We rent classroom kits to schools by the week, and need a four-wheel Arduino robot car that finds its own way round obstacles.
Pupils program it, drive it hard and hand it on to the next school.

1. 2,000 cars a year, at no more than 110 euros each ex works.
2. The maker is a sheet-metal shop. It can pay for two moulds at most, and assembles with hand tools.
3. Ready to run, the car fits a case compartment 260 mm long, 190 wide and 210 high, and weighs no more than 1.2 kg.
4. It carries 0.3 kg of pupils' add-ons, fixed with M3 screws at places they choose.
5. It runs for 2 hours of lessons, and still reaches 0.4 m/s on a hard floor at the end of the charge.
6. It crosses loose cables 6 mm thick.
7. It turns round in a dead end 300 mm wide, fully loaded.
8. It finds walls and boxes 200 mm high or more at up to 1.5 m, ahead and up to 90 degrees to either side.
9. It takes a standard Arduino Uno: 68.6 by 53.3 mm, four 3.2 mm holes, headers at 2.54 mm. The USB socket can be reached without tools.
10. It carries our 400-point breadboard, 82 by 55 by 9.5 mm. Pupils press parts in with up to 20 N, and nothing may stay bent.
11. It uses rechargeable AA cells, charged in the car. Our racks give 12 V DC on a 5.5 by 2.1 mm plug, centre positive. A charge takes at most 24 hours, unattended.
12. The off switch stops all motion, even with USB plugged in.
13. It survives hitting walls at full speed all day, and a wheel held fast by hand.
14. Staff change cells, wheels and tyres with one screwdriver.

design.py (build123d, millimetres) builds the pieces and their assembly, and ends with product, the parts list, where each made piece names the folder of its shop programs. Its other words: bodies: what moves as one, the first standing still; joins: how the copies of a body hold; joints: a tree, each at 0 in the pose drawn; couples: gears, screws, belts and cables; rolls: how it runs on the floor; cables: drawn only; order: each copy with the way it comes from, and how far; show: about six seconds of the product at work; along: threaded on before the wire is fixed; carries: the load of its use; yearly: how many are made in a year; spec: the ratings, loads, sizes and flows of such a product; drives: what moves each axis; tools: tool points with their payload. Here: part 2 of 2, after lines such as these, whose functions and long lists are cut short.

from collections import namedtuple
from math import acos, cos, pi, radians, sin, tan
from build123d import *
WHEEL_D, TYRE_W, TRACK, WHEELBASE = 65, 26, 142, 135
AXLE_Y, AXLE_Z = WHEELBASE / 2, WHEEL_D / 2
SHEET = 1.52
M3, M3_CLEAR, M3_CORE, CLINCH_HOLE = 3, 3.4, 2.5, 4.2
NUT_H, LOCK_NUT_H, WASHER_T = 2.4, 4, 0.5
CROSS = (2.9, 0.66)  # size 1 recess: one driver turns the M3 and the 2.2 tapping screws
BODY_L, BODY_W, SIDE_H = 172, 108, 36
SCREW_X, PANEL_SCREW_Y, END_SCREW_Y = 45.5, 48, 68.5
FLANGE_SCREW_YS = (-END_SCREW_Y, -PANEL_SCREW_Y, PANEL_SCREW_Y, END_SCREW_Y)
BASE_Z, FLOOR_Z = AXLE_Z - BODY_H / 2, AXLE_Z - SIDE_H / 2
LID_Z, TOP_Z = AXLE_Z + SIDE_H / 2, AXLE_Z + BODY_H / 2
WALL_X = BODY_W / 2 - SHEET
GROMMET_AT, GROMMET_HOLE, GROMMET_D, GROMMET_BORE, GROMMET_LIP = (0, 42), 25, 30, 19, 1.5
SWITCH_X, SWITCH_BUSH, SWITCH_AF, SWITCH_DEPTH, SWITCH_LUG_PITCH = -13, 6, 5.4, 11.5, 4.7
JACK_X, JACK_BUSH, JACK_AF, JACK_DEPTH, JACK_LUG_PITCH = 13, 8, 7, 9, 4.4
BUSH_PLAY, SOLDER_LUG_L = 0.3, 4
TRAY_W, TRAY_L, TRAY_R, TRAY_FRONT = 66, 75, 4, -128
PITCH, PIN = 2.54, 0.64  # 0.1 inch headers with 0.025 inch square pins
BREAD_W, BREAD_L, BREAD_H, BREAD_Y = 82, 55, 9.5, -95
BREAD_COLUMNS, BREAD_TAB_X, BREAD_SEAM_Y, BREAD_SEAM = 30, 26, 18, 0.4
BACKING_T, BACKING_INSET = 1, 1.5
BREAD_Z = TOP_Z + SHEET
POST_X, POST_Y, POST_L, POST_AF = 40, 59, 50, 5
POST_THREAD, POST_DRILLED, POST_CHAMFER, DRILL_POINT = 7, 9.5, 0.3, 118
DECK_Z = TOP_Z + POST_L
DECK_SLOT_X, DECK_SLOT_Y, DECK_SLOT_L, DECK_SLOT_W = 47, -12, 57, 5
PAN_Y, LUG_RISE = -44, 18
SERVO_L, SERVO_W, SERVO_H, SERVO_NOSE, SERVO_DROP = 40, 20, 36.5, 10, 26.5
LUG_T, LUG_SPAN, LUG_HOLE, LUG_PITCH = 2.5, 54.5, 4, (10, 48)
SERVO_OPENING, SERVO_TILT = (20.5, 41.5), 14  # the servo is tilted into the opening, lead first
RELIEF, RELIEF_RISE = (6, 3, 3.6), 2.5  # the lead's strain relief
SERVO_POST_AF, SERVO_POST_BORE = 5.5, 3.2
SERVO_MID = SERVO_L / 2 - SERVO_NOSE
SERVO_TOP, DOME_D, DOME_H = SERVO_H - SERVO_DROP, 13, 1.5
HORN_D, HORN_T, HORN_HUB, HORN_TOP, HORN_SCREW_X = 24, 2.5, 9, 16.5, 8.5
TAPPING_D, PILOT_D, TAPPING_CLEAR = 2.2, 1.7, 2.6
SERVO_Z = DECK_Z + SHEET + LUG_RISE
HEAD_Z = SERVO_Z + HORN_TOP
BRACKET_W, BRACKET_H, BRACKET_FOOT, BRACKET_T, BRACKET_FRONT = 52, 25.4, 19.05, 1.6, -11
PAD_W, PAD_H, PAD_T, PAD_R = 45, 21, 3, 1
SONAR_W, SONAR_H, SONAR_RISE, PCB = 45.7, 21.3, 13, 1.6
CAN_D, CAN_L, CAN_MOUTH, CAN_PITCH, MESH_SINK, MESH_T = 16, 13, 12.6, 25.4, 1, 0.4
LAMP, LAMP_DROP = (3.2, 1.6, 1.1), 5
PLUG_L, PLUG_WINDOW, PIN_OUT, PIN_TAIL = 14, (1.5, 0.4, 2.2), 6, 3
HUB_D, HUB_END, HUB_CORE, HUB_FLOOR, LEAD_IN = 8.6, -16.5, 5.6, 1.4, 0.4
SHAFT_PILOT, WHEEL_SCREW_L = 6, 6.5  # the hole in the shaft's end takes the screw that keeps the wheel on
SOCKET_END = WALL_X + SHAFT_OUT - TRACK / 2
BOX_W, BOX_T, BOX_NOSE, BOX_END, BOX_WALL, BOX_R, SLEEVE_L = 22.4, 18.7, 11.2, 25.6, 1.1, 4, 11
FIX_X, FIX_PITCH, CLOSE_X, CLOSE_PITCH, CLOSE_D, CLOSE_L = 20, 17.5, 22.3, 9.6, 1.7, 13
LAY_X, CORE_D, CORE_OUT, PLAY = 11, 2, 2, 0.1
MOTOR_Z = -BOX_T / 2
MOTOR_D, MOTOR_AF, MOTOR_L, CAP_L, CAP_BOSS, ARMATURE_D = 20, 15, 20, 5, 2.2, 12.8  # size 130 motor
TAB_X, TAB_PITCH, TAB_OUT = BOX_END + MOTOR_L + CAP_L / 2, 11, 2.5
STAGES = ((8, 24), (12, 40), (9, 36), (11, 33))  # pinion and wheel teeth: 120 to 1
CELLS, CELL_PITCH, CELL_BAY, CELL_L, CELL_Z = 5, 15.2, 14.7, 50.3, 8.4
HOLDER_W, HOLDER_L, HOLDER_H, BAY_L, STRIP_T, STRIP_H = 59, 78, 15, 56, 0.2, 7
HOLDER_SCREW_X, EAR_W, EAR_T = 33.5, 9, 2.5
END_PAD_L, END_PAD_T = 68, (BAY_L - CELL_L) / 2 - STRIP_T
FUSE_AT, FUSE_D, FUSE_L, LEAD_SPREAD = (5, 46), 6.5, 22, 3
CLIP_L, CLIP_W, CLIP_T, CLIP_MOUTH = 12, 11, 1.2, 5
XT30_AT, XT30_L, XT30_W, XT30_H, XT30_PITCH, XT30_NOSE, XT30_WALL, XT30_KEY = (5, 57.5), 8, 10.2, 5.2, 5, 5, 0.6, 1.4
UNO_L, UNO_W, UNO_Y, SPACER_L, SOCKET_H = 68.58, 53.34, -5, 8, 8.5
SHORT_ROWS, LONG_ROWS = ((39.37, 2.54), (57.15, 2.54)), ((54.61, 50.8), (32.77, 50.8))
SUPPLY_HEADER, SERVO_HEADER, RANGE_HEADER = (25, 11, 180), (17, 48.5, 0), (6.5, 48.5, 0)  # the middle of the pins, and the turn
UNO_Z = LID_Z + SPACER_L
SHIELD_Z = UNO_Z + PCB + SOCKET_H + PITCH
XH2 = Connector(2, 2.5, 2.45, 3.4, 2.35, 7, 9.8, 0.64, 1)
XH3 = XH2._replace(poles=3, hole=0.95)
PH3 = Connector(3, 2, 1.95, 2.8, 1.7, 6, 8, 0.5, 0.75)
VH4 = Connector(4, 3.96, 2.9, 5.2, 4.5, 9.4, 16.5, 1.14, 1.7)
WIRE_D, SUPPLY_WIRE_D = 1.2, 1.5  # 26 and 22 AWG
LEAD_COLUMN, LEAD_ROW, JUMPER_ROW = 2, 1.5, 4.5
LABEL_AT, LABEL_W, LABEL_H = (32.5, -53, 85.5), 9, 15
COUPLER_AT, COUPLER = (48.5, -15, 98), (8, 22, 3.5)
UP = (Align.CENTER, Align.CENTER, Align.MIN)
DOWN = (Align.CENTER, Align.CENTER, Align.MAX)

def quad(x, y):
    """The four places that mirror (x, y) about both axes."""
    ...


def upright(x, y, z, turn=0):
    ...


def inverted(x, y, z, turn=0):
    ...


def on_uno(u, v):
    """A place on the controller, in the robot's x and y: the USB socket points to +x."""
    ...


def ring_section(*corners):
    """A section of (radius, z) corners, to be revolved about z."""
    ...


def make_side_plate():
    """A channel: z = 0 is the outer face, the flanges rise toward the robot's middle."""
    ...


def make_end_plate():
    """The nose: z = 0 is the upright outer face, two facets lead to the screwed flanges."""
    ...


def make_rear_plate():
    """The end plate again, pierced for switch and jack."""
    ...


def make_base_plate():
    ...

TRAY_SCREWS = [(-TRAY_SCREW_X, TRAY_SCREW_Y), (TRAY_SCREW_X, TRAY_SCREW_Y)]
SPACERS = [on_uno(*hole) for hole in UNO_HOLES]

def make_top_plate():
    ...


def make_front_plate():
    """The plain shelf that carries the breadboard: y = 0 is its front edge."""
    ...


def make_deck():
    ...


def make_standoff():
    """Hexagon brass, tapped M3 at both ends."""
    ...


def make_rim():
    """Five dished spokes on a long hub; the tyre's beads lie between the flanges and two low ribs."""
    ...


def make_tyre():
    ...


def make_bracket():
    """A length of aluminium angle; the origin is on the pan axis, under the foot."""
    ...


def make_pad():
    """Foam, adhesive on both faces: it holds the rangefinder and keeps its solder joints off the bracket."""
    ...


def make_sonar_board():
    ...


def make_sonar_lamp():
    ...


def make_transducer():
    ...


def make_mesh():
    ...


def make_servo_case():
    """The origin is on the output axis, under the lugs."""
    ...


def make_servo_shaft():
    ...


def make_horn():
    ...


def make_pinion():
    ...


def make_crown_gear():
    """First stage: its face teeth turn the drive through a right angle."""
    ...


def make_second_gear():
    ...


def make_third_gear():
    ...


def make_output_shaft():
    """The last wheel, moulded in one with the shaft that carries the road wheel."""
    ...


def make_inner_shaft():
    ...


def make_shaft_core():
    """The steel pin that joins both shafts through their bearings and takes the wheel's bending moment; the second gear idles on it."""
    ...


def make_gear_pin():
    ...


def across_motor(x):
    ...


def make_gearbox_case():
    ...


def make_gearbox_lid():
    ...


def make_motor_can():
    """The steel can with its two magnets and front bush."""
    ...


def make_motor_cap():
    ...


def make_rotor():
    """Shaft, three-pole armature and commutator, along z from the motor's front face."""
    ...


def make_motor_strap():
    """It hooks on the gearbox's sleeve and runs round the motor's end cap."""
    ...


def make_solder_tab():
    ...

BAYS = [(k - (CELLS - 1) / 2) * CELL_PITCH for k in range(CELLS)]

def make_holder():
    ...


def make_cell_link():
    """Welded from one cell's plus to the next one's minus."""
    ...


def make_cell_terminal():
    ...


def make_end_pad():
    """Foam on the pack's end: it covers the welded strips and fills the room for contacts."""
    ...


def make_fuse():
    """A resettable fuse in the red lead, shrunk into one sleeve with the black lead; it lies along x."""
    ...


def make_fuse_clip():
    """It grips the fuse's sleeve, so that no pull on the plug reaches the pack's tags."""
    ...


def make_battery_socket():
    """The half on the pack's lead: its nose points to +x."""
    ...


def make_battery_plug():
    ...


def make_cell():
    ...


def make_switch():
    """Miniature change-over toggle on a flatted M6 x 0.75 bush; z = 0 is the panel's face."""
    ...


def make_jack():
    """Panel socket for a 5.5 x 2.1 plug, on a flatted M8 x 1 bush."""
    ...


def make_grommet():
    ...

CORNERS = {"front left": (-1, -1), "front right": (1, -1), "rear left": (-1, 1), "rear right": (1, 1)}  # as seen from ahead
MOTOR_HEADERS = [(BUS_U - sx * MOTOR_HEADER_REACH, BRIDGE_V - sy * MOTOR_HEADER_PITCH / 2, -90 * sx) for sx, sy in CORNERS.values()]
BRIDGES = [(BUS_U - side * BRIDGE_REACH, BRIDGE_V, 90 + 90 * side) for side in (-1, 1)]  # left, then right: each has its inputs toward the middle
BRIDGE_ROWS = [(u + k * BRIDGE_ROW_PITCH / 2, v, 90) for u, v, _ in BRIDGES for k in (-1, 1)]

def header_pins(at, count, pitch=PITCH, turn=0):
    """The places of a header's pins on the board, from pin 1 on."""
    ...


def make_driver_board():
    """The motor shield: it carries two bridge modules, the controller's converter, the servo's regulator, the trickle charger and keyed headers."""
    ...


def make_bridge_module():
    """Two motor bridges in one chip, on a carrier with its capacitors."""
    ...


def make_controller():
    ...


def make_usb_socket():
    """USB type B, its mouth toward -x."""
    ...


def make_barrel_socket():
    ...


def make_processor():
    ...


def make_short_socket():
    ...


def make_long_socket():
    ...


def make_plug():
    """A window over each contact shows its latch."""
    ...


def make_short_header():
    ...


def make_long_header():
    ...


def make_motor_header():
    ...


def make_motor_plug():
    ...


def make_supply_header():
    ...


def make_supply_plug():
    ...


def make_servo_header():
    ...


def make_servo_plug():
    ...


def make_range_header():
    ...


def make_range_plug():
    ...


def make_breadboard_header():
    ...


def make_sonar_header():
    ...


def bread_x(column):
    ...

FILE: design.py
def make_breadboard():
    """400 tie points: a middle block between two supply strips, with dovetails for a neighbour."""
    points = [(bread_x(c), side * (1.5 + row) * PITCH) for c in range(BREAD_COLUMNS) for row in range(5) for side in (-1, 1)]
    points += [(bread_x(c + 0.5), side * row * PITCH) for c in range(BREAD_COLUMNS - 1) if c % 6 != 5 for row in (8.25, 9.25) for side in (-1, 1)]
    with BuildPart() as board:
        Box(BREAD_W, BREAD_L, BREAD_H, align=UP)
        with Locations((0, 0, BREAD_H)):
            Box(BREAD_W, 3, 2.5, align=DOWN, mode=Mode.SUBTRACT)
        with BuildSketch(Plane.XZ.offset(BREAD_SEAM_Y), Plane.XZ.offset(-BREAD_SEAM_Y)):
            Rectangle(BREAD_W, BREAD_H, align=(Align.CENTER, Align.MIN))
            Rectangle(BREAD_W - 2 * BREAD_SEAM, BREAD_H - BREAD_SEAM, align=(Align.CENTER, Align.MIN), mode=Mode.SUBTRACT)
        extrude(amount=BREAD_SEAM / 2, both=True, mode=Mode.SUBTRACT)
        Box(BREAD_W - 2 * BACKING_INSET, BREAD_L - 2 * BACKING_INSET, BACKING_T, align=UP, mode=Mode.SUBTRACT)
        with BuildSketch():
            with Locations((-BREAD_TAB_X, -BREAD_L / 2), (BREAD_TAB_X, -BREAD_L / 2)):
                Polygon((-2, -1.3), (2, -1.3), (1.4, 0), (-1.4, 0), align=None)
        extrude(amount=7)
        with BuildSketch():
            with Locations((-BREAD_TAB_X, BREAD_L / 2), (BREAD_TAB_X, BREAD_L / 2)):
                Polygon((-2, -1.3), (2, -1.3), (1.4, 0), (-1.4, 0), align=None)
            with Locations((BREAD_W / 2, 0)), GridLocations(0, 22, 1, 3):
                Polygon((0, -1.4), (0, 1.4), (-1.3, 2), (-1.3, -2), align=None)
        extrude(amount=7, mode=Mode.SUBTRACT)
        with Locations(*[(x, y, BREAD_H) for x, y in points]):
            Box(PIN - 0.02, PIN - 0.02, PIN_OUT + 0.5, align=DOWN, mode=Mode.SUBTRACT)
    return board.part


def make_backing():
    """The breadboard's adhesive foam back."""
    with BuildPart() as backing:
        Box(BREAD_W - 2 * (BACKING_INSET + PLAY), BREAD_L - 2 * (BACKING_INSET + PLAY), BACKING_T, align=UP)
    return backing.part


def make_label():
    """A flag of paper tape, folded round the servo's lead."""
    with BuildPart() as label:
        with BuildSketch(Plane.YZ):
            SlotOverall(3 * WIRE_D + 0.8, WIRE_D + 0.8, rotation=90)
            Rectangle(0.4, LABEL_H, align=(Align.CENTER, Align.MIN))
            SlotOverall(3 * WIRE_D + 0.4, WIRE_D + 0.4, rotation=90, mode=Mode.SUBTRACT)
        extrude(amount=LABEL_W / 2, both=True)
    return label.part


def make_coupler():
    """The servo's plug in the keyed socket of its extension lead."""
    with BuildPart() as coupler:
        Box(COUPLER[0] - 1, COUPLER[1], COUPLER[2] - 1)
        with Locations((0, -COUPLER[1] / 2)):
            Box(COUPLER[0], COUPLER[1] - 5, COUPLER[2], align=(Align.CENTER, Align.MIN, Align.CENTER))
    return coupler.part


# ---------------------------------------------------------------- fasteners

def pan_screw(d, length, head_d, head_h, cross=CROSS):
    """ISO 7045 and tapping screws: a domed head with a cross recess."""
    with BuildPart() as screw:
        Cylinder(head_d / 2, head_h, align=UP)
        fillet(screw.edges().sort_by(Axis.Z)[-1], head_h * 0.55)
        Cylinder(d / 2, length, align=DOWN)
        chamfer(screw.edges().sort_by(Axis.Z)[0], d * 0.12)
        with Locations((0, 0, head_h)), PolarLocations(0, 2, angular_range=180):
            Box(*cross, head_h * 0.6, align=DOWN, mode=Mode.SUBTRACT)
    return screw.part


def make_screw():
    return pan_screw(M3, 6, 5.6, 2.4)


def make_motor_screw():
    return pan_screw(M3, 25, 5.6, 2.4)


def make_servo_screw():
    return pan_screw(M3, 30, 5.6, 2.4)


def make_horn_screw():
    return pan_screw(TAPPING_D, 6.5, 4.2, 1.8)


def make_wheel_screw():
    return pan_screw(TAPPING_D, WHEEL_SCREW_L, 4.2, 1.8)


def make_gearbox_screw():
    return pan_screw(CLOSE_D, CLOSE_L, 3, 1.2, (1.6, 0.4))


def make_holder_screw():
    """ISO 10642 M3 x 10."""
    with BuildPart() as screw:
        revolve(ring_section((0, 0), (0, -10), (1.2, -10), (M3 / 2, -9.7), (M3 / 2, -1.86), (3.36, 0)), Axis.Z)
        with BuildSketch():
            RegularPolygon(1, 6, major_radius=False)
        extrude(amount=-1.3, mode=Mode.SUBTRACT)
    return screw.part


def hex_nut(d, across, height):
    with BuildPart() as nut:
        with BuildSketch():
            RegularPolygon(across / 2, 6, major_radius=False)
        extrude(amount=height)
        edge = across * 0.1
        revolve(ring_section((d / 2, 0), (across / 2, 0), (across / 2 + edge, edge * 0.6), (across / 2 + edge, height - edge * 0.6), (across / 2, height), (d / 2, height)),
                Axis.Z, mode=Mode.INTERSECT)
    return nut.part


def make_nut():
    return hex_nut(M3, 5.5, NUT_H)


def make_lock_nut():
    """ISO 10511: a nut with a nylon ring in its crown."""
    with BuildPart() as nut:
        add(make_nut())
        revolve(ring_section((M3 / 2, NUT_H), (2.6, NUT_H), (2.6, LOCK_NUT_H - 0.4), (2.2, LOCK_NUT_H), (M3 / 2, LOCK_NUT_H)), Axis.Z)
    return nut.part


def make_servo_post():
    """A hexagon spacer with a plain bore: it sets the height of the servo's lug, and the long screw clamps it on the deck."""
    return hex_nut(SERVO_POST_BORE, SERVO_POST_AF, LUG_RISE)


def make_switch_nut():
    return hex_nut(SWITCH_BUSH, 10, 3)


def make_jack_nut():
    return hex_nut(JACK_BUSH, 13, 4)


def make_washer():
    with BuildPart() as washer:
        Cylinder(3.5, WASHER_T, align=UP)
        Hole(1.6)
    return washer.part


def make_clinch_nut():
    with BuildPart() as nut:
        Cylinder(3.15, 1.5, align=UP)
        Cylinder(CLINCH_HOLE / 2, 0.9, align=DOWN)
        Hole(M3 / 2)
    return nut.part


def make_spacer():
    """A self-clinching standoff (PEM SO, M3 x 8), pressed in from below: its hexagon head sinks flush into the sheet, which flows into the groove behind it."""
    with BuildPart() as spacer:
        Cylinder(CLINCH_HOLE / 2, SPACER_L, align=UP)
        Hole(M3 / 2)
    return spacer.part


# ---------------------------------------------------------------- places

MOTORS = [Plane((sx * WALL_X, sy * AXLE_Y, AXLE_Z), x_dir=(0, -sy, 0), z_dir=(sx, 0, 0)).location for sx, sy in CORNERS.values()]
WHEELS = [motor * Location((0, 0, TRACK / 2 - WALL_X)) for motor in MOTORS]
FIXINGS = [motor * Location((FIX_X, side * FIX_PITCH / 2)) for motor in MOTORS for side in (-1, 1)]
TABS = [motor * Location((TAB_X, side * TAB_PITCH / 2, MOTOR_Z - MOTOR_AF / 2)) for motor in MOTORS for side in (-1, 1)]
FLANGE_SCREWS = [(sx * SCREW_X, y) for sx in (-1, 1) for y in FLANGE_SCREW_YS]
SERVO_SCREWS = [(side * LUG_PITCH[0] / 2, PAN_Y + SERVO_MID + side * LUG_PITCH[1] / 2) for side in (-1, 1)]
CELL_AXIS_Z, STRIP_X = FLOOR_Z + CELL_Z, (CELL_L + STRIP_T) / 2
CELL_PLACES = [Plane(((-1) ** k * (STRIP_X - STRIP_T / 2 - CELL_L), y, CELL_AXIS_Z), z_dir=((-1) ** k, 0, 0)).location for k, y in enumerate(BAYS)]
FUSE, XT30 = upright(*FUSE_AT, FLOOR_Z + CLIP_T + FUSE_D / 2), upright(*XT30_AT, FLOOR_Z + XT30_H / 2)
SWITCH, JACK = (Plane((x, BODY_L / 2, AXLE_Z), x_dir=(1, 0, 0), z_dir=(0, 1, 0)).location for x in (SWITCH_X, JACK_X))
UNO, SHIELD = upright(*on_uno(0, 0), UNO_Z, 180), upright(*on_uno(0, 0), SHIELD_Z, 180)
SERVO = upright(0, PAN_Y, SERVO_Z)
PAD = Location((0, PAN_Y + BRACKET_FRONT, HEAD_Z + SONAR_RISE), (90, 0, 0))
SONAR = PAD * Location((0, 0, PAD_T))
SUPPLY_PORT, SERVO_PORT, RANGE_PORT, *MOTOR_PORTS = (SHIELD * upright(u, v, PCB, turn) for u, v, turn in (SUPPLY_HEADER, SERVO_HEADER, RANGE_HEADER, *MOTOR_HEADERS))
SONAR_HEADER = SONAR * Location((0, SONAR_H / 2 - 0.5, PCB + PITCH / 2), (-90, 0, 0))
BREAD_HEADER = upright(bread_x(LEAD_COLUMN), BREAD_Y + LEAD_ROW * PITCH, BREAD_Z + BREAD_H)
PLUGS = [header * inverted(0, 0, PITCH + PLUG_L) for header in (SONAR_HEADER, BREAD_HEADER)]

if __name__ == "__main__":
    side_plate, standoff, servo_post, rim, tyre = make_side_plate(), make_standoff(), make_servo_post(), make_rim(), make_tyre()
    screw, motor_screw, servo_screw, horn_screw, holder_screw = make_screw(), make_motor_screw(), make_servo_screw(), make_horn_screw(), make_holder_screw()
    nut, lock_nut, washer, clinch_nut, spacer, wheel_screw = make_nut(), make_lock_nut(), make_washer(), make_clinch_nut(), make_spacer(), make_wheel_screw()
    gearbox_case, gearbox_lid, gearbox_screw, gear_pin = make_gearbox_case(), make_gearbox_lid(), make_gearbox_screw(), make_gear_pin()
    pinion, crown_gear, second_gear, third_gear, output_shaft = make_pinion(), make_crown_gear(), make_second_gear(), make_third_gear(), make_output_shaft()
    shaft_core, inner_shaft = make_shaft_core(), make_inner_shaft()
    motor_can, motor_cap, rotor, motor_strap, solder_tab = make_motor_can(), make_motor_cap(), make_rotor(), make_motor_strap(), make_solder_tab()
    cell, cell_link, cell_terminal, end_pad = make_cell(), make_cell_link(), make_cell_terminal(), make_end_pad()
    short_socket, long_socket, short_header, long_header = make_short_socket(), make_long_socket(), make_short_header(), make_long_header()
    bridge_module = make_bridge_module()
    motor_header, motor_plug, plug, transducer, mesh = make_motor_header(), make_motor_plug(), make_plug(), make_transducer(), make_mesh()
    assembly = Compound(children=[
        *[Plane((sx * BODY_W / 2, 0, AXLE_Z), x_dir=(0, 1, 0), z_dir=(-sx, 0, 0)).location * side_plate for sx in (-1, 1)],  # Side plate
        Plane((0, -BODY_L / 2, AXLE_Z), x_dir=(1, 0, 0), z_dir=(0, 1, 0)).location * make_end_plate(),  # End plate-1
        Plane((0, BODY_L / 2, AXLE_Z), x_dir=(1, 0, 0), z_dir=(0, -1, 0)).location * make_rear_plate(),  # Rear plate-1
        upright(0, 0, BASE_Z) * make_base_plate(),  # Base plate-1
        upright(0, 0, LID_Z) * make_top_plate(),  # Top plate-1
        upright(0, TRAY_FRONT, TOP_Z) * make_front_plate(),  # Front plate-1
        upright(0, 0, DECK_Z) * make_deck(),  # Deck-1
        *[upright(x, y, TOP_Z) * standoff for x, y in quad(POST_X, POST_Y)],  # Standoff
        *[upright(x, y, FLOOR_Z + SHEET) * clinch_nut for x, y in FLANGE_SCREWS],  # Clinch nut
        *[inverted(x, y, LID_Z - SHEET) * clinch_nut for x, y in FLANGE_SCREWS],  # Clinch nut
        *[inverted(x, y, LID_Z) * clinch_nut for x, y in TRAY_SCREWS],  # Clinch nut
        *[inverted(x, y, BASE_Z) * screw for x, y in FLANGE_SCREWS],  # Screw
        *[upright(x, y, TOP_Z) * screw for x, y in FLANGE_SCREWS],  # Screw
        *[upright(x, y, BREAD_Z) * screw for x, y in TRAY_SCREWS],  # Screw
        *[inverted(x, y, LID_Z) * screw for x, y in quad(POST_X, POST_Y)],  # Screw
        *[upright(x, y, DECK_Z + SHEET) * screw for x, y in quad(POST_X, POST_Y)],  # Screw
        *[upright(x, y, UNO_Z + PCB) * screw for x, y in SPACERS],  # Screw
        *[wheel * rim for wheel in WHEELS],  # Rim
        *[wheel * tyre for wheel in WHEELS],  # Tyre
        *[wheel * upright(0, 0, SOCKET_END + HUB_FLOOR) * wheel_screw for wheel in WHEELS],  # Wheel screw
        *[motor * gearbox_case for motor in MOTORS],  # Gearbox case
        *[motor * gearbox_lid for motor in MOTORS],  # Gearbox lid
        *[motor * inverted(CLOSE_X, side * CLOSE_PITCH / 2, 1.5 - BOX_T) * gearbox_screw for motor in MOTORS for side in (-1, 1)],  # Gearbox screw
        *[motor * upright(LAY_X, 0, 0) * gear_pin for motor in MOTORS],  # Gear pin
        *[motor * output_shaft for motor in MOTORS],  # Output shaft
        *[motor * shaft_core for motor in MOTORS],  # Shaft core
        *[motor * inverted(0, 0, -BOX_T) * inner_shaft for motor in MOTORS],  # Inner shaft
        *[motor * upright(LAY_X, 0, 0) * third_gear for motor in MOTORS],  # Third gear
        *[motor * second_gear for motor in MOTORS],  # Second gear
        *[motor * upright(LAY_X, 0, 0) * crown_gear for motor in MOTORS],  # Crown gear
        *[motor * across_motor(BOX_END - 9.5).location * pinion for motor in MOTORS],  # Motor pinion
        *[motor * across_motor(BOX_END).location * rotor for motor in MOTORS],  # Motor rotor
        *[motor * motor_can for motor in MOTORS],  # Motor can
        *[motor * motor_cap for motor in MOTORS],  # Motor cap
        *[motor * motor_strap for motor in MOTORS],  # Motor strap
        *[tab * solder_tab for tab in TABS],  # Solder tab
        *[fixing * upright(0, 0, SHEET) * motor_screw for fixing in FIXINGS],  # Motor screw
        *[fixing * inverted(0, 0, -BOX_T) * washer for fixing in FIXINGS],  # Washer
        *[fixing * inverted(0, 0, -BOX_T - WASHER_T) * lock_nut for fixing in FIXINGS],  # Lock nut
        upright(0, 0, FLOOR_Z) * make_holder(),  # Battery holder-1
        *[upright((-1) ** k * STRIP_X, BAYS[k] + CELL_PITCH / 2, CELL_AXIS_Z, 180 * k) * cell_link for k in range(CELLS - 1)],  # Cell link
        *[upright(side * STRIP_X, side * BAYS[-1], CELL_AXIS_Z, 90 - 90 * side) * cell_terminal for side in (-1, 1)],  # Cell terminal
        *[upright(side * (BAY_L - END_PAD_T) / 2, 0, CELL_AXIS_Z) * end_pad for side in (-1, 1)],  # End pad
        *[place * cell for place in CELL_PLACES],  # AA cell
        *[upright(side * HOLDER_SCREW_X, 0, FLOOR_Z + EAR_T) * holder_screw for side in (-1, 1)],  # Holder screw
        *[inverted(side * HOLDER_SCREW_X, 0, BASE_Z) * lock_nut for side in (-1, 1)],  # Lock nut
        FUSE * make_fuse(),  # Fuse-1
        upright(*FUSE_AT, FLOOR_Z) * make_fuse_clip(),  # Fuse clip-1
        XT30 * make_battery_socket(),  # Battery socket-1
        XT30 * make_battery_plug(),  # Battery plug-1
        SWITCH * make_switch(),  # Power switch-1
        SWITCH * make_switch_nut(),  # Switch nut-1
        JACK * make_jack(),  # Charging jack-1
        JACK * inverted(0, 0, -SHEET) * make_jack_nut(),  # Jack nut-1
        upright(*GROMMET_AT, LID_Z) * make_grommet(),  # Grommet-1
        *[upright(x, y, LID_Z) * spacer for x, y in SPACERS],  # Spacer
        UNO * make_controller(),  # Controller-1
        UNO * upright(1.7, 38.1, PCB) * make_usb_socket(),  # USB socket-1
        UNO * upright(4, 7.6, PCB) * make_barrel_socket(),  # Barrel socket-1
        UNO * upright(46.4, 16.4, PCB) * make_processor(),  # Processor-1
        *[UNO * upright(*at, PCB) * short_socket for at in SHORT_ROWS],  # Short socket
        *[UNO * upright(*at, PCB) * long_socket for at in LONG_ROWS],  # Long socket
        SHIELD * make_driver_board(),  # Motor driver board-1
        *[SHIELD * inverted(*at, 0) * short_header for at in SHORT_ROWS],  # Short header
        *[SHIELD * inverted(*at, 0) * long_header for at in LONG_ROWS],  # Long header
        *[SHIELD * upright(u, v, PCB, turn) * long_header for u, v, turn in BRIDGE_ROWS],  # Long header
        *[SHIELD * upright(u, v, PCB + PITCH, turn) * bridge_module for u, v, turn in BRIDGES],  # Bridge module
        *[port * motor_header for port in MOTOR_PORTS],  # Motor header
        *[port * motor_plug for port in MOTOR_PORTS],  # Motor plug
        SUPPLY_PORT * make_supply_header(),  # Supply header-1
        SUPPLY_PORT * make_supply_plug(),  # Supply plug-1
        SERVO_PORT * make_servo_header(),  # Servo header-1
        SERVO_PORT * make_servo_plug(),  # Servo plug-1
        RANGE_PORT * make_range_header(),  # Range header-1
        RANGE_PORT * make_range_plug(),  # Range plug-1
        upright(0, BREAD_Y, BREAD_Z) * make_breadboard(),  # Breadboard-1
        upright(0, BREAD_Y, BREAD_Z) * make_backing(),  # Breadboard backing-1
        BREAD_HEADER * make_breadboard_header(),  # Breadboard header-1
        SERVO * make_servo_case(),  # Servo case-1
        SERVO * make_servo_shaft(),  # Servo shaft-1
        SERVO * make_horn(),  # Servo horn-1
        *[upright(x, y, SERVO_Z + LUG_T) * servo_screw for x, y in SERVO_SCREWS],  # Servo screw
        *[upright(x, y, DECK_Z + SHEET) * servo_post for x, y in SERVO_SCREWS],  # Servo post
        *[upright(x, y, DECK_Z - NUT_H) * nut for x, y in SERVO_SCREWS],  # Nut
        upright(0, PAN_Y, HEAD_Z) * make_bracket(),  # Sensor bracket-1
        upright(0, PAN_Y, HEAD_Z) * horn_screw,  # Horn screw-1
        *[upright(side * HORN_SCREW_X, PAN_Y, HEAD_Z + BRACKET_T) * horn_screw for side in (-1, 1)],  # Horn screw
        PAD * make_pad(),  # Sensor pad-1
        SONAR * make_sonar_board(),  # Rangefinder-1
        SONAR * upright(0, -LAMP_DROP, PCB) * make_sonar_lamp(),  # Rangefinder lamp-1
        *[SONAR * upright(side * CAN_PITCH / 2, 0, PCB) * transducer for side in (-1, 1)],  # Transducer
        *[SONAR * upright(side * CAN_PITCH / 2, 0, PCB + CAN_L - MESH_SINK - MESH_T) * mesh for side in (-1, 1)],  # Transducer mesh
        SONAR_HEADER * make_sonar_header(),  # Rangefinder header-1
        *[place * plug for place in PLUGS],  # Plug
        Location(LABEL_AT, (0, 12, 0)) * make_label(),  # Lead label-1
        Location(COUPLER_AT) * make_coupler(),  # Lead coupler-1
    ])


# ---------------------------------------------------------------- wiring

def wire(colour, *points, on_head=0, d=WIRE_D):
    """One core through its points; the first on_head of them turn with the head."""
    points = [Vector(p) for p in points]
    ways = [(b - a).normalized() for a, b in zip(points, points[1:])]
    ways = [ways[0], *[(a + b).normalized() for a, b in zip(ways, ways[1:])], ways[-1]]
    return {"d": d, "finish": f"{colour} plastic", "through": [["head" if k < on_head else "frame", list(p), list(w)] for k, (p, w) in enumerate(zip(points, ways))]}


def ribbon(colours, *stations, on_head=0):
    """Three cores side by side; a station is a point and the step from one core to the next."""
    return [wire(colour, *[Vector(p) + Vector(step) * (k - 1) for p, step in stations], on_head=on_head) for k, colour in enumerate(colours)]


def through_grommet(angle, r=7):
    """Under and over the grommet, so far round its bore."""
    x, y = GROMMET_AT[0] + r * cos(radians(angle)), GROMMET_AT[1] + r * sin(radians(angle))
    return (x, y, LID_Z - 3), (x, y, TOP_Z + 4)


def spot(place, *at):
    return (place * Location(at)).position


def poles(port, kind):
    """Where the wires leave a keyed plug, from pole 1 on."""
    return [spot(port, x, 0, kind.mated) for x, _ in header_pins((0, 0), kind.poles, kind.pitch)]


def motor_wires():
    """Each motor comes with its pair and plug: from the solder tabs over the cells, up through the grommet and in nested arcs to the driver."""
    wires = []
    for (sx, sy), pair, port in zip(CORNERS.values(), zip(TABS[::2], TABS[1::2]), MOTOR_PORTS):
        ends = sorted(poles(port, XH2), key=lambda p: p.Y)
        for high, (tab, end) in enumerate(zip(sorted(pair, key=lambda t: t.position.Z), ends)):
            n = (2 if sy > 0 else 0) + high
            start = spot(tab, 0, 0, 1 - TAB_OUT)
            under, over = through_grommet(90 - sx * (125 - 22 * n))
            inward = [(start.X - sx * 1.5, start.Y - sy * 4, start.Z + 1), (sx * 31, sy * 9, 33)] if not high else [(start.X - sx * 3, start.Y, start.Z)]
            run = [(sx * 22, -2, 37 + 3 * high), (sx * (14 + 2 * high), 20, 37 + 2 * high)] if sy < 0 else [(sx * 24, 14 + 11 * high, 36 + 3 * high), (sx * (17 + high), 31 + 6 * high, 36 + 2 * high)]
            wires.append(wire(("black", "red")[high], start, *inward, *run, (under[0] + sx * 3, under[1] - 3, 41), under, over, (sx * 17, 35 + n, 76 - 2 * n),
                              (end.X, 18, 91 - 1.6 * n), end + (0, 5.5, 11.5 - 1.6 * n), end + (0, 0, 3), end))
    return wires


def battery_wires():
    """The pack's own lead, all on the base plate: plus through the fuse, minus through the fuse's sleeve, both to the battery socket."""
    plus, minus = (Vector(side * STRIP_X, side * BAYS[-1], FLOOR_Z + HOLDER_H + 1.6) for side in (1, -1))
    red, black = ([spot(FUSE, x, side * LEAD_SPREAD / 2, 0) for x in (FUSE_L / 2, -FUSE_L / 2)] for side in (1, -1))
    near, far = (spot(XT30, -XT30_L, side * XT30_PITCH / 2, 0) for side in (-1, 1))
    runs = [("red", plus, plus + (1.55, 5, 1), (26, 43, 27), (23, 47.5, 21), red[0] + (2, 0, 0), red[0]),
            ("red", red[1], red[1] - (2, 0, 0), (-13, 51, 18.5), near - (4, 0, 0), near),
            ("black", minus, minus + (-5.55, 3, -0.5), (-32, -20, 21), (-32, 0, 19), (-32, 36, 18), (-27, 42, 17), (-12, 41.5, 22), (5, 41.5, 26), (19, 42, 26),
             (23, 43.5, 21.5), black[0] + (2, 0, 0), *black, black[1] - (3, 0, 0), (-17, 52, 18.5), far - (5, 0, 0), far)]
    return [wire(*run, d=SUPPLY_WIRE_D) for run in runs]


def supply_wires():
    """The rear plate's harness, soldered on the bench, from the battery plug to the supply plug.

    Plus goes to the switch's middle lug, whose throws lead to pole 1 (run) and pole 4 (charge); minus goes by the jack's sleeve to pole 2, the jack's pin to pole 3.
    The battery plug's two wires lie in loops: the base plate lifts 80 mm with them slack, and is then unplugged.
    """
    plus, minus = (spot(XT30, XT30_L + XT30_NOSE, side * XT30_PITCH / 2, 0) for side in (-1, 1))
    run, common, charge = (spot(SWITCH, k * SWITCH_LUG_PITCH, 0, 1 - SHEET - SWITCH_DEPTH - SOLDER_LUG_L) for k in (-1, 0, 1))
    pin, sleeve = (spot(JACK, k * JACK_LUG_PITCH / 2, 0, 1 - JACK_DEPTH - SOLDER_LUG_L) for k in (-1, 1))
    ahead = Vector(0, -3, 0)
    runs = [("red", plus, plus + (2, 0, 0), (25, 52, 22), (22, 47, 29), (10, 47, 30), (-4, 49, 28), (-12, 58, 30), common + ahead, common),
            ("black", minus, minus + (2, 0, 0), (26, 57, 22), (26, 51, 31), (17, 50, 35), (6, 53, 33), (3, 58, 27), (11, 63, 26), sleeve + (0, -2, -3), sleeve)]
    for k, ((colour, lug), end) in enumerate(zip((("red", run), ("black", sleeve), ("white", pin), ("orange", charge)), poles(SUPPLY_PORT, VH4))):
        under, over = through_grommet(90, 3 * k - 4.5)  # one behind the other
        runs.append((colour, lug, lug + ahead + (0, 0, 1), (lug.X * 0.7, 60, 36 + 2 * k), (0, under[1] + 3.5, 39 + 1.5 * k), under, over, (end.X * 0.6, 31 + 2 * k, 75 + k),
                     end + (0, 12, 3), end + (0, 5.5, 8), end + (0, 0, 2.5), end))
    return [wire(*run, d=SUPPLY_WIRE_D) for run in runs]


def plug_mouth(k, out=0):
    return spot(PLUGS[k], 0, 0, -out)


ALONG_X, ALONG_Y, ALONG_Z = (Vector(axis.direction) * WIRE_D for axis in (Axis.X, Axis.Y, Axis.Z))
PINS_X = (PITCH, 0, 0)
SONAR_LEAD = ribbon(
    ("white", "red", "black"), (plug_mouth(0), PINS_X), (plug_mouth(0, 1), PINS_X), ((0, -56, 184.5), ALONG_X), ((-3, -42, 183), ALONG_X), ((-15, -25, 175), ALONG_X),
    ((-35, -15, 152), ALONG_X), ((-43, -17, 130), ALONG_X), ((-DECK_SLOT_X, -14, DECK_Z + 7), ALONG_X), ((-DECK_SLOT_X, -14, DECK_Z - 5), ALONG_X),
    ((-44, -32, 82), ALONG_X), ((-32, -70, 76), ALONG_X), ((-33, -85, 83), (ALONG_X + ALONG_Y) * 0.7), ((-41, -94, 93), ALONG_Y), ((-46, -96, 103), ALONG_Y),
    ((-43.5, -96.5, 110), ALONG_Y), ((-36, -96.5, 112.5), ALONG_Y), ((-28, -96, 108), (ALONG_X + ALONG_Y) * 0.7), ((-26.5, -95, 100), ALONG_X),
    ((-30, -93, 91), ALONG_X), (plug_mouth(1, 3), PINS_X), (plug_mouth(1), PINS_X), on_head=3)
JUMPERS = ribbon(
    ("yellow", "red", "black"), *[((bread_x(LEAD_COLUMN), BREAD_Y + JUMPER_ROW * PITCH, BREAD_Z + BREAD_H + up), PINS_X) for up in (0, 2)],
    ((-28, -76, 70), ALONG_X), ((-5, -58, 70), -ALONG_Y), ((22, -44, 78), -ALONG_Y), ((32, -40, 87), -ALONG_Y), ((31, -32, 91), -ALONG_X),
    *[(spot(RANGE_PORT, 0, 0, PH3.mated + up), (-PH3.pitch, 0, 0)) for up in (3, 0)])
SERVO_EXIT = spot(SERVO, 0, -SERVO_NOSE - RELIEF[1], RELIEF_RISE - SERVO_DROP)
COUPLER_ENDS = [Vector(COUPLER_AT) + Vector(0, side * COUPLER[1] / 2, 0) for side in (-1, 1)]
LABEL_ENDS = [(Location(LABEL_AT, (0, 12, 0)) * Location((side * LABEL_W, 0, 0))).position for side in (-0.6, 0.6)]
SERVO_LEAD = ribbon(
    ("black", "red", "yellow"), (SERVO_EXIT, ALONG_X), (SERVO_EXIT - (0, 1, 0), ALONG_X), ((6, -63, 93.5), ALONG_Z), ((17, -58, 90), ALONG_Z),
    *[(end, ALONG_Z) for end in LABEL_ENDS], ((46, -51, 81.5), ALONG_Z), ((52, -46, 73), ALONG_X), ((52, -41, 62), ALONG_X), ((51, -33, 57.5), ALONG_X),
    ((51, -26, 64), ALONG_X), ((52, -14, 86), ALONG_X), ((50, 3, 90), ALONG_X), ((49, 6, 95), ALONG_X), (COUPLER_ENDS[1] + (0, 4, 0), ALONG_X), (COUPLER_ENDS[1], ALONG_X))
SERVO_EXTENSION = ribbon(  # keyed at both ends
    ("black", "black", "black"), (COUPLER_ENDS[0], ALONG_X), (COUPLER_ENDS[0] - (0, 2, 0), ALONG_X), ((43, -35, 98.5), -ALONG_Y), ((25, -31, 96), -ALONG_Y),
    *[(spot(SERVO_PORT, 0, 0, XH3.mated + up), (XH3.pitch, 0, 0)) for up in (4, 0)])


# ---------------------------------------------------------------- product

def copies(name, first, last=None):
    return [f"{name}-{k}" for k in range(first, (last or first) + 1)]


def made(name, material, finish):
    return {name: {"folder": name.lower().replace(" ", "_"), "material": material, "finish": finish}}


def unit(bought, parts):
    """The parts of one bought unit: name, then material, finish and grams."""
    return {name: {"bought": bought, "material": material, "finish": finish, "grams": grams} for name, (material, finish, grams) in parts.items()}


ALLOY, BLACK = "aluminium 5052-H32", "#1d1d20 anodised"
GEARMOTOR = unit("TT gearmotor: brushed 130 motor 6 V, 1.1 A stalled, with 120:1 gearbox", {
    "Gearbox case": ("ABS", "#e6d21e plastic", 3), "Gearbox lid": ("ABS", "#e6d21e plastic", 3), "Gearbox screw": ("cold-heading steel C10C", "zinc steel", 0.3),
    "Gear pin": ("steel C45", "steel", 0.4), "Output shaft": ("acetal (POM)", "white plastic", 1.1), "Third gear": ("acetal (POM)", "white plastic", 0.7),
    "Shaft core": ("steel C45", "steel", 0.55), "Inner shaft": ("acetal (POM)", "white plastic", 0.3),
    "Second gear": ("acetal (POM)", "white plastic", 1), "Crown gear": ("acetal (POM)", "white plastic", 0.5), "Motor pinion": ("acetal (POM)", "white plastic", 0.1),
    "Motor rotor": ("electrical steel M400-50A", "copper", 6), "Motor can": ("galvanised steel DX51D", "zinc steel", 11), "Motor cap": ("PA6", "black plastic", 1.4),
    "Motor strap": ("PP", "#e8e8e0 plastic", 0.5), "Solder tab": ("brass C260", "brass", 0.01)})
PIECES = {
    **made("Side plate", ALLOY, BLACK), **made("End plate", ALLOY, BLACK), **made("Rear plate", ALLOY, BLACK), **made("Base plate", ALLOY, BLACK),
    **made("Top plate", ALLOY, BLACK), **made("Front plate", ALLOY, BLACK), **made("Deck", ALLOY, BLACK),
    **made("Rim", "ABS", "#d9d41c plastic"), **made("Tyre", "rubber NR", "black rubber"), **made("Sensor bracket", "aluminium 6063-T6", "aluminium"),
    **made("Sensor pad", "foam", "black foam"), **made("Motor driver board", "FR4", "#17458f plastic"),
    "Screw": {"bought": "ISO7045 M3x6"}, "Motor screw": {"bought": "ISO7045 M3x25"}, "Servo screw": {"bought": "ISO7045 M3x30"},
    "Holder screw": {"bought": "ISO10642 M3x10"}, "Horn screw": {"bought": "TAPPING 2.2x6.5"}, "Wheel screw": {"bought": "TAPPING 2.2x6.5"},  # both ordered with the size 1 cross recess
    "Nut": {"bought": "ISO4032 M3"}, "Lock nut": {"bought": "ISO10511 M3"}, "Washer": {"bought": "ISO7089 M3"},
    "Clinch nut": {"bought": "CLINCH M3"}, "Spacer": {"bought": "STANDOFF M3x8"}, "Switch nut": {"bought": "ISO4035 M6x0.75"}, "Jack nut": {"bought": "ISO4035 M8x1"},
    **unit("hexagon pillar M3 x 50, brass, tapped at both ends", {"Standoff": ("brass C360", "brass", 8.3)}),
    **unit("hexagon spacer 18 long, 3.2 bore, nickel-plated brass", {"Servo post": ("brass C360", "steel", 2.8)}),
    **GEARMOTOR,
    **unit("standard hobby servo 4.8 to 7.2 V, 0.3 N m, with potentiometer", {"Servo case": ("PBT-GF30", "black plastic", 41), "Servo shaft": ("acetal (POM)", "white plastic", 1)}),
    **unit("round servo horn 24 mm, 24-tooth spline", {"Servo horn": ("PA6", "#dcdce2 plastic", 1.3)}),
    **unit("ultrasonic rangefinder 40 kHz, 5 V 30 mA, three-wire", {
        "Rangefinder": ("FR4", "#1c4f9c plastic", 4), "Transducer": ("aluminium 1050-H14", "aluminium", 2.2), "Transducer mesh": ("PA6", "#3c3a3e plastic", 0.05),
        "Rangefinder header": ("PBT-GF30", "black plastic", 0.3), "Rangefinder lamp": ("PC", "#b4d2b4 plastic", 0.01)}),
    **unit("Arduino Uno controller board 5 V", {
        "Controller": ("FR4", "#0f6a8a plastic", 14), "USB socket": ("brass C260", "steel", 3.5), "Barrel socket": ("PBT-GF30", "black plastic", 1.5),
        "Processor": ("PBT-GF30", "black plastic", 3.5), "Short socket": ("PBT-GF30", "black plastic", 0.5), "Long socket": ("PBT-GF30", "black plastic", 0.7)}),

    **unit("battery holder 5 x AA, bare body without contacts", {"Battery holder": ("PP", "black plastic", 17)}),
    **unit("welded pack of five AA NiMH rechargeable cells 1.2 V 2.3 Ah, with solder tags and foam ends", {
        "AA cell": ("steel DC01", "#3f8a4a paint", 28), "Cell link": ("steel DC01", "nickel", 0.2), "Cell terminal": ("steel DC01", "nickel", 0.1),
        "End pad": ("foam", "black foam", 0.2)}),
    **unit("resettable PTC fuse, sleeved in line, 2.5 A hold, 5 A trip", {"Fuse": ("HDPE", "black plastic", 1.2)}),
    **unit("self-adhesive cable clip for 6.5 mm", {"Fuse clip": ("PA6", "white plastic", 0.4)}),
    **unit("keyed inline connector pair XT30, 15 A", {"Battery socket": ("PA6", "#e0b020 plastic", 0.9), "Battery plug": ("PA6", "#e0b020 plastic", 0.9)}),
    **unit("toggle switch SPDT 5 A, flatted M6 x 0.75 bush", {"Power switch": ("brass C260", "steel", 4.5)}),
    **unit("DC panel jack 5.5 x 2.1, 2 A, flatted M8 x 1 bush", {"Charging jack": ("brass C360", "steel", 3)}),
    **unit("rubber grommet for a 25 mm hole", {"Grommet": ("rubber EPDM", "black rubber", 1.7)}),
    **unit("solderless breadboard, 400 points, self-adhesive", {"Breadboard": ("ABS", "#e9e9d2 plastic", 37), "Breadboard backing": ("foam", "#c4c2b8 foam", 1)}),
    **unit("pin header 1 x 6, 2.54 mm", {"Short header": ("PBT-GF30", "black plastic", 0.4)}),
    **unit("pin header 1 x 8, 2.54 mm", {"Long header": ("PBT-GF30", "black plastic", 0.5)}),
    **unit("DRV8833 double bridge carrier, 2.7 to 10.8 V, 1.2 A lasting and 2 A peak a channel", {"Bridge module": ("FR4", "#1d7a45 plastic", 1)}),
    **unit("shrouded header JST XH 2-pole, 3 A", {"Motor header": ("PA6", "white plastic", 0.25)}),
    **unit("keyed crimp plug JST XH 2-pole, 3 A", {"Motor plug": ("PA6", "white plastic", 0.25)}),
    **unit("shrouded header JST VH 4-pole, 10 A", {"Supply header": ("PA6", "white plastic", 1.7)}),
    **unit("keyed crimp plug JST VH 4-pole, 10 A", {"Supply plug": ("PA6", "white plastic", 1.8)}),
    **unit("shrouded header JST XH 3-pole, 3 A", {"Servo header": ("PA6", "white plastic", 0.35)}),
    **unit("keyed crimp plug JST XH 3-pole, 3 A", {"Servo plug": ("PA6", "white plastic", 0.35)}),
    **unit("shrouded header JST PH 3-pole, 2 A", {"Range header": ("PA6", "white plastic", 0.2)}),
    **unit("keyed crimp plug JST PH 3-pole, 2 A", {"Range plug": ("PA6", "white plastic", 0.2)}),
    **unit("long-tailed pin header 1 x 3, 2.54 mm", {"Breadboard header": ("PBT-GF30", "black plastic", 0.25)}),
    **unit("crimp plug 3-pole, 2.54 mm, 3 A", {"Plug": ("PBT-GF30", "black plastic", 0.5)}),
    **unit("keyed inline servo connector 3-pole, 3 A", {"Lead coupler": ("PBT-GF30", "black plastic", 1.2)}),
    **unit("paper tape cable tag", {"Lead label": ("card", "#a8a59c paint", 0.05)}),
}
PIECES["Standoff"]["threads"] = [{"male": False, "d": M3, "pitch": 0.5, "from": [0, 0, a], "to": [0, 0, b]} for a, b in ((0, POST_THREAD), (POST_L, POST_L - POST_THREAD))]
PIECES["Power switch"]["threads"] = [{"male": True, "d": SWITCH_BUSH, "pitch": 0.75, "from": [0, 0, 5], "to": [0, 0, -SHEET]}]
PIECES["Charging jack"]["threads"] = [{"male": True, "d": JACK_BUSH, "pitch": 1, "from": [0, 0, 0], "to": [0, 0, 1 - JACK_DEPTH]}]

RANGEFINDER = ["Rangefinder-1", *copies("Transducer", 1, 2), *copies("Transducer mesh", 1, 2), "Rangefinder header-1", "Rangefinder lamp-1"]
CONTROLLER = ["Controller-1", "USB socket-1", "Barrel socket-1", "Processor-1", *copies("Short socket", 1, 2), *copies("Long socket", 1, 2)]
PACK = [*copies("AA cell", 1, CELLS), *copies("Cell link", 1, CELLS - 1), *copies("Cell terminal", 1, 2), *copies("End pad", 1, 2)]
STACK_HEADERS = [*copies("Short header", 1, 2), *copies("Long header", 1, 2)]
BRIDGE_HEADERS = copies("Long header", 3, 6)
KEYED_HEADERS = [*copies("Motor header", 1, 4), "Supply header-1", "Servo header-1", "Range header-1"]
KEYED_PLUGS = [header.replace("header", "plug") for header in KEYED_HEADERS]
ABOVE, BELOW, AHEAD, BEHIND = [0, 0, 1], [0, 0, -1], [0, -1, 0], [0, 1, 0]


def put(names, way=None, travel=30, **more):
    return {"put": names, **({"from": way, "travel": travel} if way else {}), **more}


def gearmotor_parts(k):
    return [copy for name in GEARMOTOR for copy in (copies(name, 2 * k - 1, 2 * k) if name in ("Gearbox screw", "Solder tab") else copies(name, k))]


def side_steps(n, sx):
    """One side plate with its clinch nuts and two gearmotors."""
    inside, first = [-sx, 0, 0], 4 * n - 3
    steps = [put([f"Side plate-{n}"]), put(copies("Clinch nut", first, first + 3), ABOVE, 5), put(copies("Clinch nut", first + 8, first + 11), BELOW, 5)]
    for k in (n, n + 2):
        steps += [put(gearmotor_parts(k), inside, 35), put(copies("Motor screw", 2 * k - 1, 2 * k), [sx, 0, 0]),
                  put(copies("Washer", 2 * k - 1, 2 * k), inside, 12), put(copies("Lock nut", 2 * k - 1, 2 * k), inside, 12)]
    return steps


BODIES = {"frame": ["Side plate-1"],
          "head": ["Servo shaft-1", "Servo horn-1", "Sensor bracket-1", *copies("Horn screw", 1, 3), "Sensor pad-1", *RANGEFINDER, "Plug-1"]}
JOINTS = [{"name": "head pan", "type": "hinge", "on": "frame", "moves": "head", "at": [0, PAN_Y, SERVO_Z + SERVO_TOP], "axis": ABOVE, "range": [-90, 90]}]
DRIVES = [{"joint": "head pan", "by": ["Servo case-1", "Servo shaft-1"], "rated": 0.1, "peak": 0.3, "speed": 300}]
COUPLES, WHEEL_STEPS = [], []
for k, ((corner, (sx, sy)), motor) in enumerate(zip(CORNERS.items(), MOTORS), 1):
    wheel = f"{corner} wheel"
    BODIES[wheel] = [f"Output shaft-{k}", f"Shaft core-{k}", f"Inner shaft-{k}", f"Rim-{k}", f"Tyre-{k}", f"Wheel screw-{k}"]
    JOINTS.append({"name": wheel, "type": "hinge", "on": "frame", "moves": wheel, "at": list(motor.position), "axis": [1, 0, 0]})
    # Stall torque (1.1 A) and free speed (0.07 A) at the motor's 6 V: 0.27 N m an ampere at the wheel, of which the gears pass 70%.
    DRIVES.append({"joint": wheel, "by": [f"Motor can-{k}", f"Motor rotor-{k}"], "rated": 0.08, "peak": 0.188, "speed": 1200})
    train = [("third gear", ["Third gear"], LAY_X, [1, 0, 0]), ("second gear", ["Second gear"], 0, [1, 0, 0]), ("crown gear", ["Crown gear"], LAY_X, [1, 0, 0]),
             ("rotor", ["Motor pinion", "Motor rotor"], BOX_END, [0, sx * sy, 0])]
    driver, driver_copy = wheel, f"Output shaft-{k}"
    for (name, parts, along, axis), (small, large) in zip(train, reversed(STAGES)):
        name = f"{corner} {name}"
        BODIES[name] = [f"{part}-{k}" for part in parts]
        JOINTS.append({"name": name, "type": "hinge", "on": "frame", "moves": name, "at": list((motor * Location((along, 0, MOTOR_Z))).position), "axis": axis})
        COUPLES.append({"follows": name, "drive": driver, "ratio": -large / small, "between": [BODIES[name][0], driver_copy], "unit": True})
        driver, driver_copy = name, BODIES[name][0]
    WHEEL_STEPS += [{"group": wheel, "steps": [put([f"Rim-{k}"]), put([f"Tyre-{k}"], [sx, 0, 0], 35)]}, put([f"@{wheel}"], [sx, 0, 0], 20),
                    put([f"Wheel screw-{k}"], [sx, 0, 0], 35)]


product = {
    "name": "Four-wheel Arduino robot car",
    "yearly": 2000,
    "pieces": PIECES,
    "bodies": BODIES,
    "joins": [
        *[[f"Clinch nut-{k + 1}", f"Side plate-{k // 4 % 2 + 1}", "press"] for k in range(16)],
        *[[copy, "Top plate-1", "press"] for copy in (*copies("Clinch nut", 17, 18), *copies("Spacer", 1, 4))],  # the spacers are self-clinching too
        *[[f"Rim-{k}", f"Output shaft-{k}", "press"] for k in range(1, 5)],  # the flats drive the wheel and the centre screw keeps it on
        *[[f"Tyre-{k}", f"Rim-{k}", "press"] for k in range(1, 5)],
        *[[f"Cell link-{k}", f"AA cell-{k + step}", "weld"] for k in range(1, CELLS) for step in (0, 1)],
        ["Cell terminal-1", "AA cell-1", "weld"], ["Cell terminal-2", f"AA cell-{CELLS}", "weld"],
        ["End pad-1", "Cell link-2", "glue"], ["End pad-2", "Cell link-1", "glue"],
        ["Fuse-1", "Fuse clip-1", "clamp"],
        *[[cell, "Battery holder-1", "snap"] for cell in copies("AA cell", 1, CELLS)],
        *[[header, "Motor driver board-1", "solder"] for header in (*STACK_HEADERS, *BRIDGE_HEADERS, *KEYED_HEADERS)],
        *[[f"Bridge module-{k // 2 + 1}", header, "solder"] for k, header in enumerate(BRIDGE_HEADERS)],
        # Sockets, plugs and breadboard grip their pins with contact springs and come apart by hand
        *[[header, header.replace("header", "socket"), "press"] for header in STACK_HEADERS],
        *[[f"Plug-{k}", header, "press"] for k, header in enumerate(("Rangefinder header-1", "Breadboard header-1"), 1)],
        *[[plug, header, "press"] for plug, header in zip(KEYED_PLUGS, KEYED_HEADERS)],
        ["Battery plug-1", "Battery socket-1", "press"],
        ["Breadboard header-1", "Breadboard-1", "press"],
        *[[part, "Controller-1", "solder"] for part in CONTROLLER[1:]],
        *[[part, "Rangefinder-1", "solder"] for part in (*copies("Transducer", 1, 2), "Rangefinder lamp-1")],
        *[[f"Transducer mesh-{k}", f"Transducer-{k}", "glue"] for k in (1, 2)],
        ["Servo horn-1", "Servo shaft-1", "press"],  # pushed on the spline by hand and held by the centre screw
        # Breadboard, clip and pad stick by their own adhesive faces
        ["Breadboard backing-1", "Front plate-1", "glue"], ["Fuse clip-1", "Base plate-1", "glue"],
        ["Sensor pad-1", "Sensor bracket-1", "glue"], ["Rangefinder-1", "Sensor pad-1", "glue"]],
    "joints": JOINTS,
    "couples": COUPLES,
    "drives": DRIVES,
    "rolls": {"along": [0, -1, 0], "wheels": [[f"{corner} wheel", f"Tyre-{k}"] for k, corner in enumerate(CORNERS, 1)]},
    "tools": [{"on": "Deck-1", "at": [0, 25, DECK_Z + SHEET], "payload_kg": 0.3}],
    "carries": [{"on": ["Deck-1"], "newtons": 3}],
    # Rails and their loads:
    #   6 V (7 charged, 5 spent), 4.5 A peak: five NiMH cells (0.5 ohm with contacts and leads), through the fuse, the battery plug, the toggle switch (the stop) and plug J1.
    #     Left motors, 1.1 A stalled each: bridge module 1 (1.2 A lasting a channel, with cut-outs for current and heat), plugs J2 and J4.
    #     Right motors: the same from module 2, plugs J3 and J5. The controller reads each side's current (A2, A3) and the pack's voltage (A0), and so knows a stall.
    #   5 V, 1 A peak: the low-drop regulator U2, from that rail, for the pan servo with its potentiometer: D10, plug J6, the extension and the servo's own lead.
    #   7.8 V, 0.15 A: the step-up converter U1, from the 6 V rail down to 2.5 V, to the controller's VIN. Its diode keeps USB and the controller's own socket
    #     off the 6 V rail, so that with the switch off neither a wheel nor the servo has power.
    #   5 V, 0.1 A: the controller's regulator, for its processor and the rangefinder (30 mA): D9, plug J7, three jumpers, the breadboard and the white, red and black lead.
    #   Charging, with the switch off: 12 V at the jack, plus on the pin, through a diode and 27 ohm. Flat cells take 0.24 A and full ones 0.16 A,
    #     the C/14 that NiMH cells bear without a cut-off; a charge lasts 18 hours.
    "cables": [*motor_wires(), *battery_wires(), *supply_wires(), *SONAR_LEAD, *JUMPERS, *SERVO_LEAD, *SERVO_EXTENSION],
    "order": [
        *side_steps(1, -1),
        put(["End plate-1"], AHEAD), put(["Screw-1"], BELOW), put(["Screw-9"], ABOVE),
        {"group": "right side", "steps": side_steps(2, 1)}, put(["@right side"], [1, 0, 0], 40), put(["Screw-5"], BELOW), put(["Screw-13"], ABOVE),
        {"group": "rear", "steps": [put(["Rear plate-1"]), put(["Power switch-1"], AHEAD), put(["Switch nut-1"], BEHIND),
                                    put(["Charging jack-1"], BEHIND), put(["Jack nut-1"], AHEAD)]},
        put(["@rear"], BEHIND), put(["Screw-4", "Screw-8"], BELOW), put(["Screw-12", "Screw-16"], ABOVE),
        {"group": "top", "steps": [put(["Top plate-1"]), put([*copies("Clinch nut", 17, 18), *copies("Spacer", 1, 4)], BELOW), put(["Grommet-1"], ABOVE),
                                   put(copies("Standoff", 1, 4), ABOVE), put(copies("Screw", 19, 22), BELOW)]},
        put(["@top"], ABOVE), put([*copies("Screw", 10, 11), *copies("Screw", 14, 15)], ABOVE),
        put(["Front plate-1"], ABOVE), put(copies("Screw", 17, 18), ABOVE), put(["Breadboard-1", "Breadboard backing-1"], ABOVE), put(["Breadboard header-1"], ABOVE),
        put(CONTROLLER, ABOVE, 50), put(copies("Screw", 27, 30), ABOVE),
        {"group": "driver", "steps": [put(["Motor driver board-1"]), put(STACK_HEADERS, BELOW), put([*BRIDGE_HEADERS, *KEYED_HEADERS], ABOVE),
                                      put(copies("Bridge module", 1, 2), ABOVE)]},
        put(["@driver"], ABOVE, 45), put(KEYED_PLUGS, ABOVE), put(["Plug-2"], ABOVE),
        # The servo dips its lead through the opening and swings level; then the posts slide under its lugs, and the nuts are held under the deck for the screws
        {"group": "deck", "steps": [put(["Deck-1"]),
                                    put(["Servo case-1", "Servo shaft-1"], turn={"at": [0, PAN_Y - SERVO_NOSE, DECK_Z], "axis": [1, 0, 0], "angle": SERVO_TILT},
                                        path=[[0, 5, 1.5], [0, 0, 30]]),
                                    put(["Servo post-1", "Nut-1"], [-1, 0, 0], 20), put(["Servo post-2", "Nut-2"], [1, 0, 0], 20),
                                    put(copies("Servo screw", 1, 2), ABOVE, 45)]},
        put(["@deck"], ABOVE), put(copies("Screw", 23, 26), ABOVE),
        put(["Servo horn-1"], ABOVE), put(["Horn screw-1"], ABOVE), put(["Sensor bracket-1"], ABOVE), put(copies("Horn screw", 2, 3), ABOVE),
        put(["Sensor pad-1"], AHEAD), put(RANGEFINDER, AHEAD), put(["Plug-1"], ABOVE),
        put(["Lead coupler-1"], [1, 0, 0], 35), put(["Lead label-1"], in_place="tied"),  # the label is folded round the lead and stuck to itself
        *WHEEL_STEPS,
        # The base plate goes on last, plugged in: it is the door to the cells, which are charged in place
        {"group": "base", "steps": [put(["Base plate-1"]), put(["Battery holder-1"], ABOVE), put(copies("Holder screw", 1, 2), ABOVE), put(copies("Lock nut", 9, 10), BELOW),
                                    put(["Fuse clip-1"], ABOVE), put(PACK, ABOVE), put(["Fuse-1"], [1, 0, 0]),
                                    put(["Battery socket-1"], ABOVE), put(["Battery plug-1"], [1, 0, 0])]},
        put(["@base"], BELOW, 50), put([*copies("Screw", 2, 3), *copies("Screw", 6, 7)], BELOW)],
    "show": [{"move": {"roll": 250}, "seconds": 1.5}, {"move": {"head pan": 80}, "seconds": 0.7}, {"move": {"head pan": -80}, "seconds": 1.2},
             {"move": {"head pan": 0}, "seconds": 0.6}, {"move": {"roll": 100}, "seconds": 1}, {"move": {"roll": 300, "head pan": 30}, "seconds": 1.2}],
    "spec": {"size": [170, 228, None], "grams": 1000, "volts": 6, "watts": 5, "run_hours": 2},
}
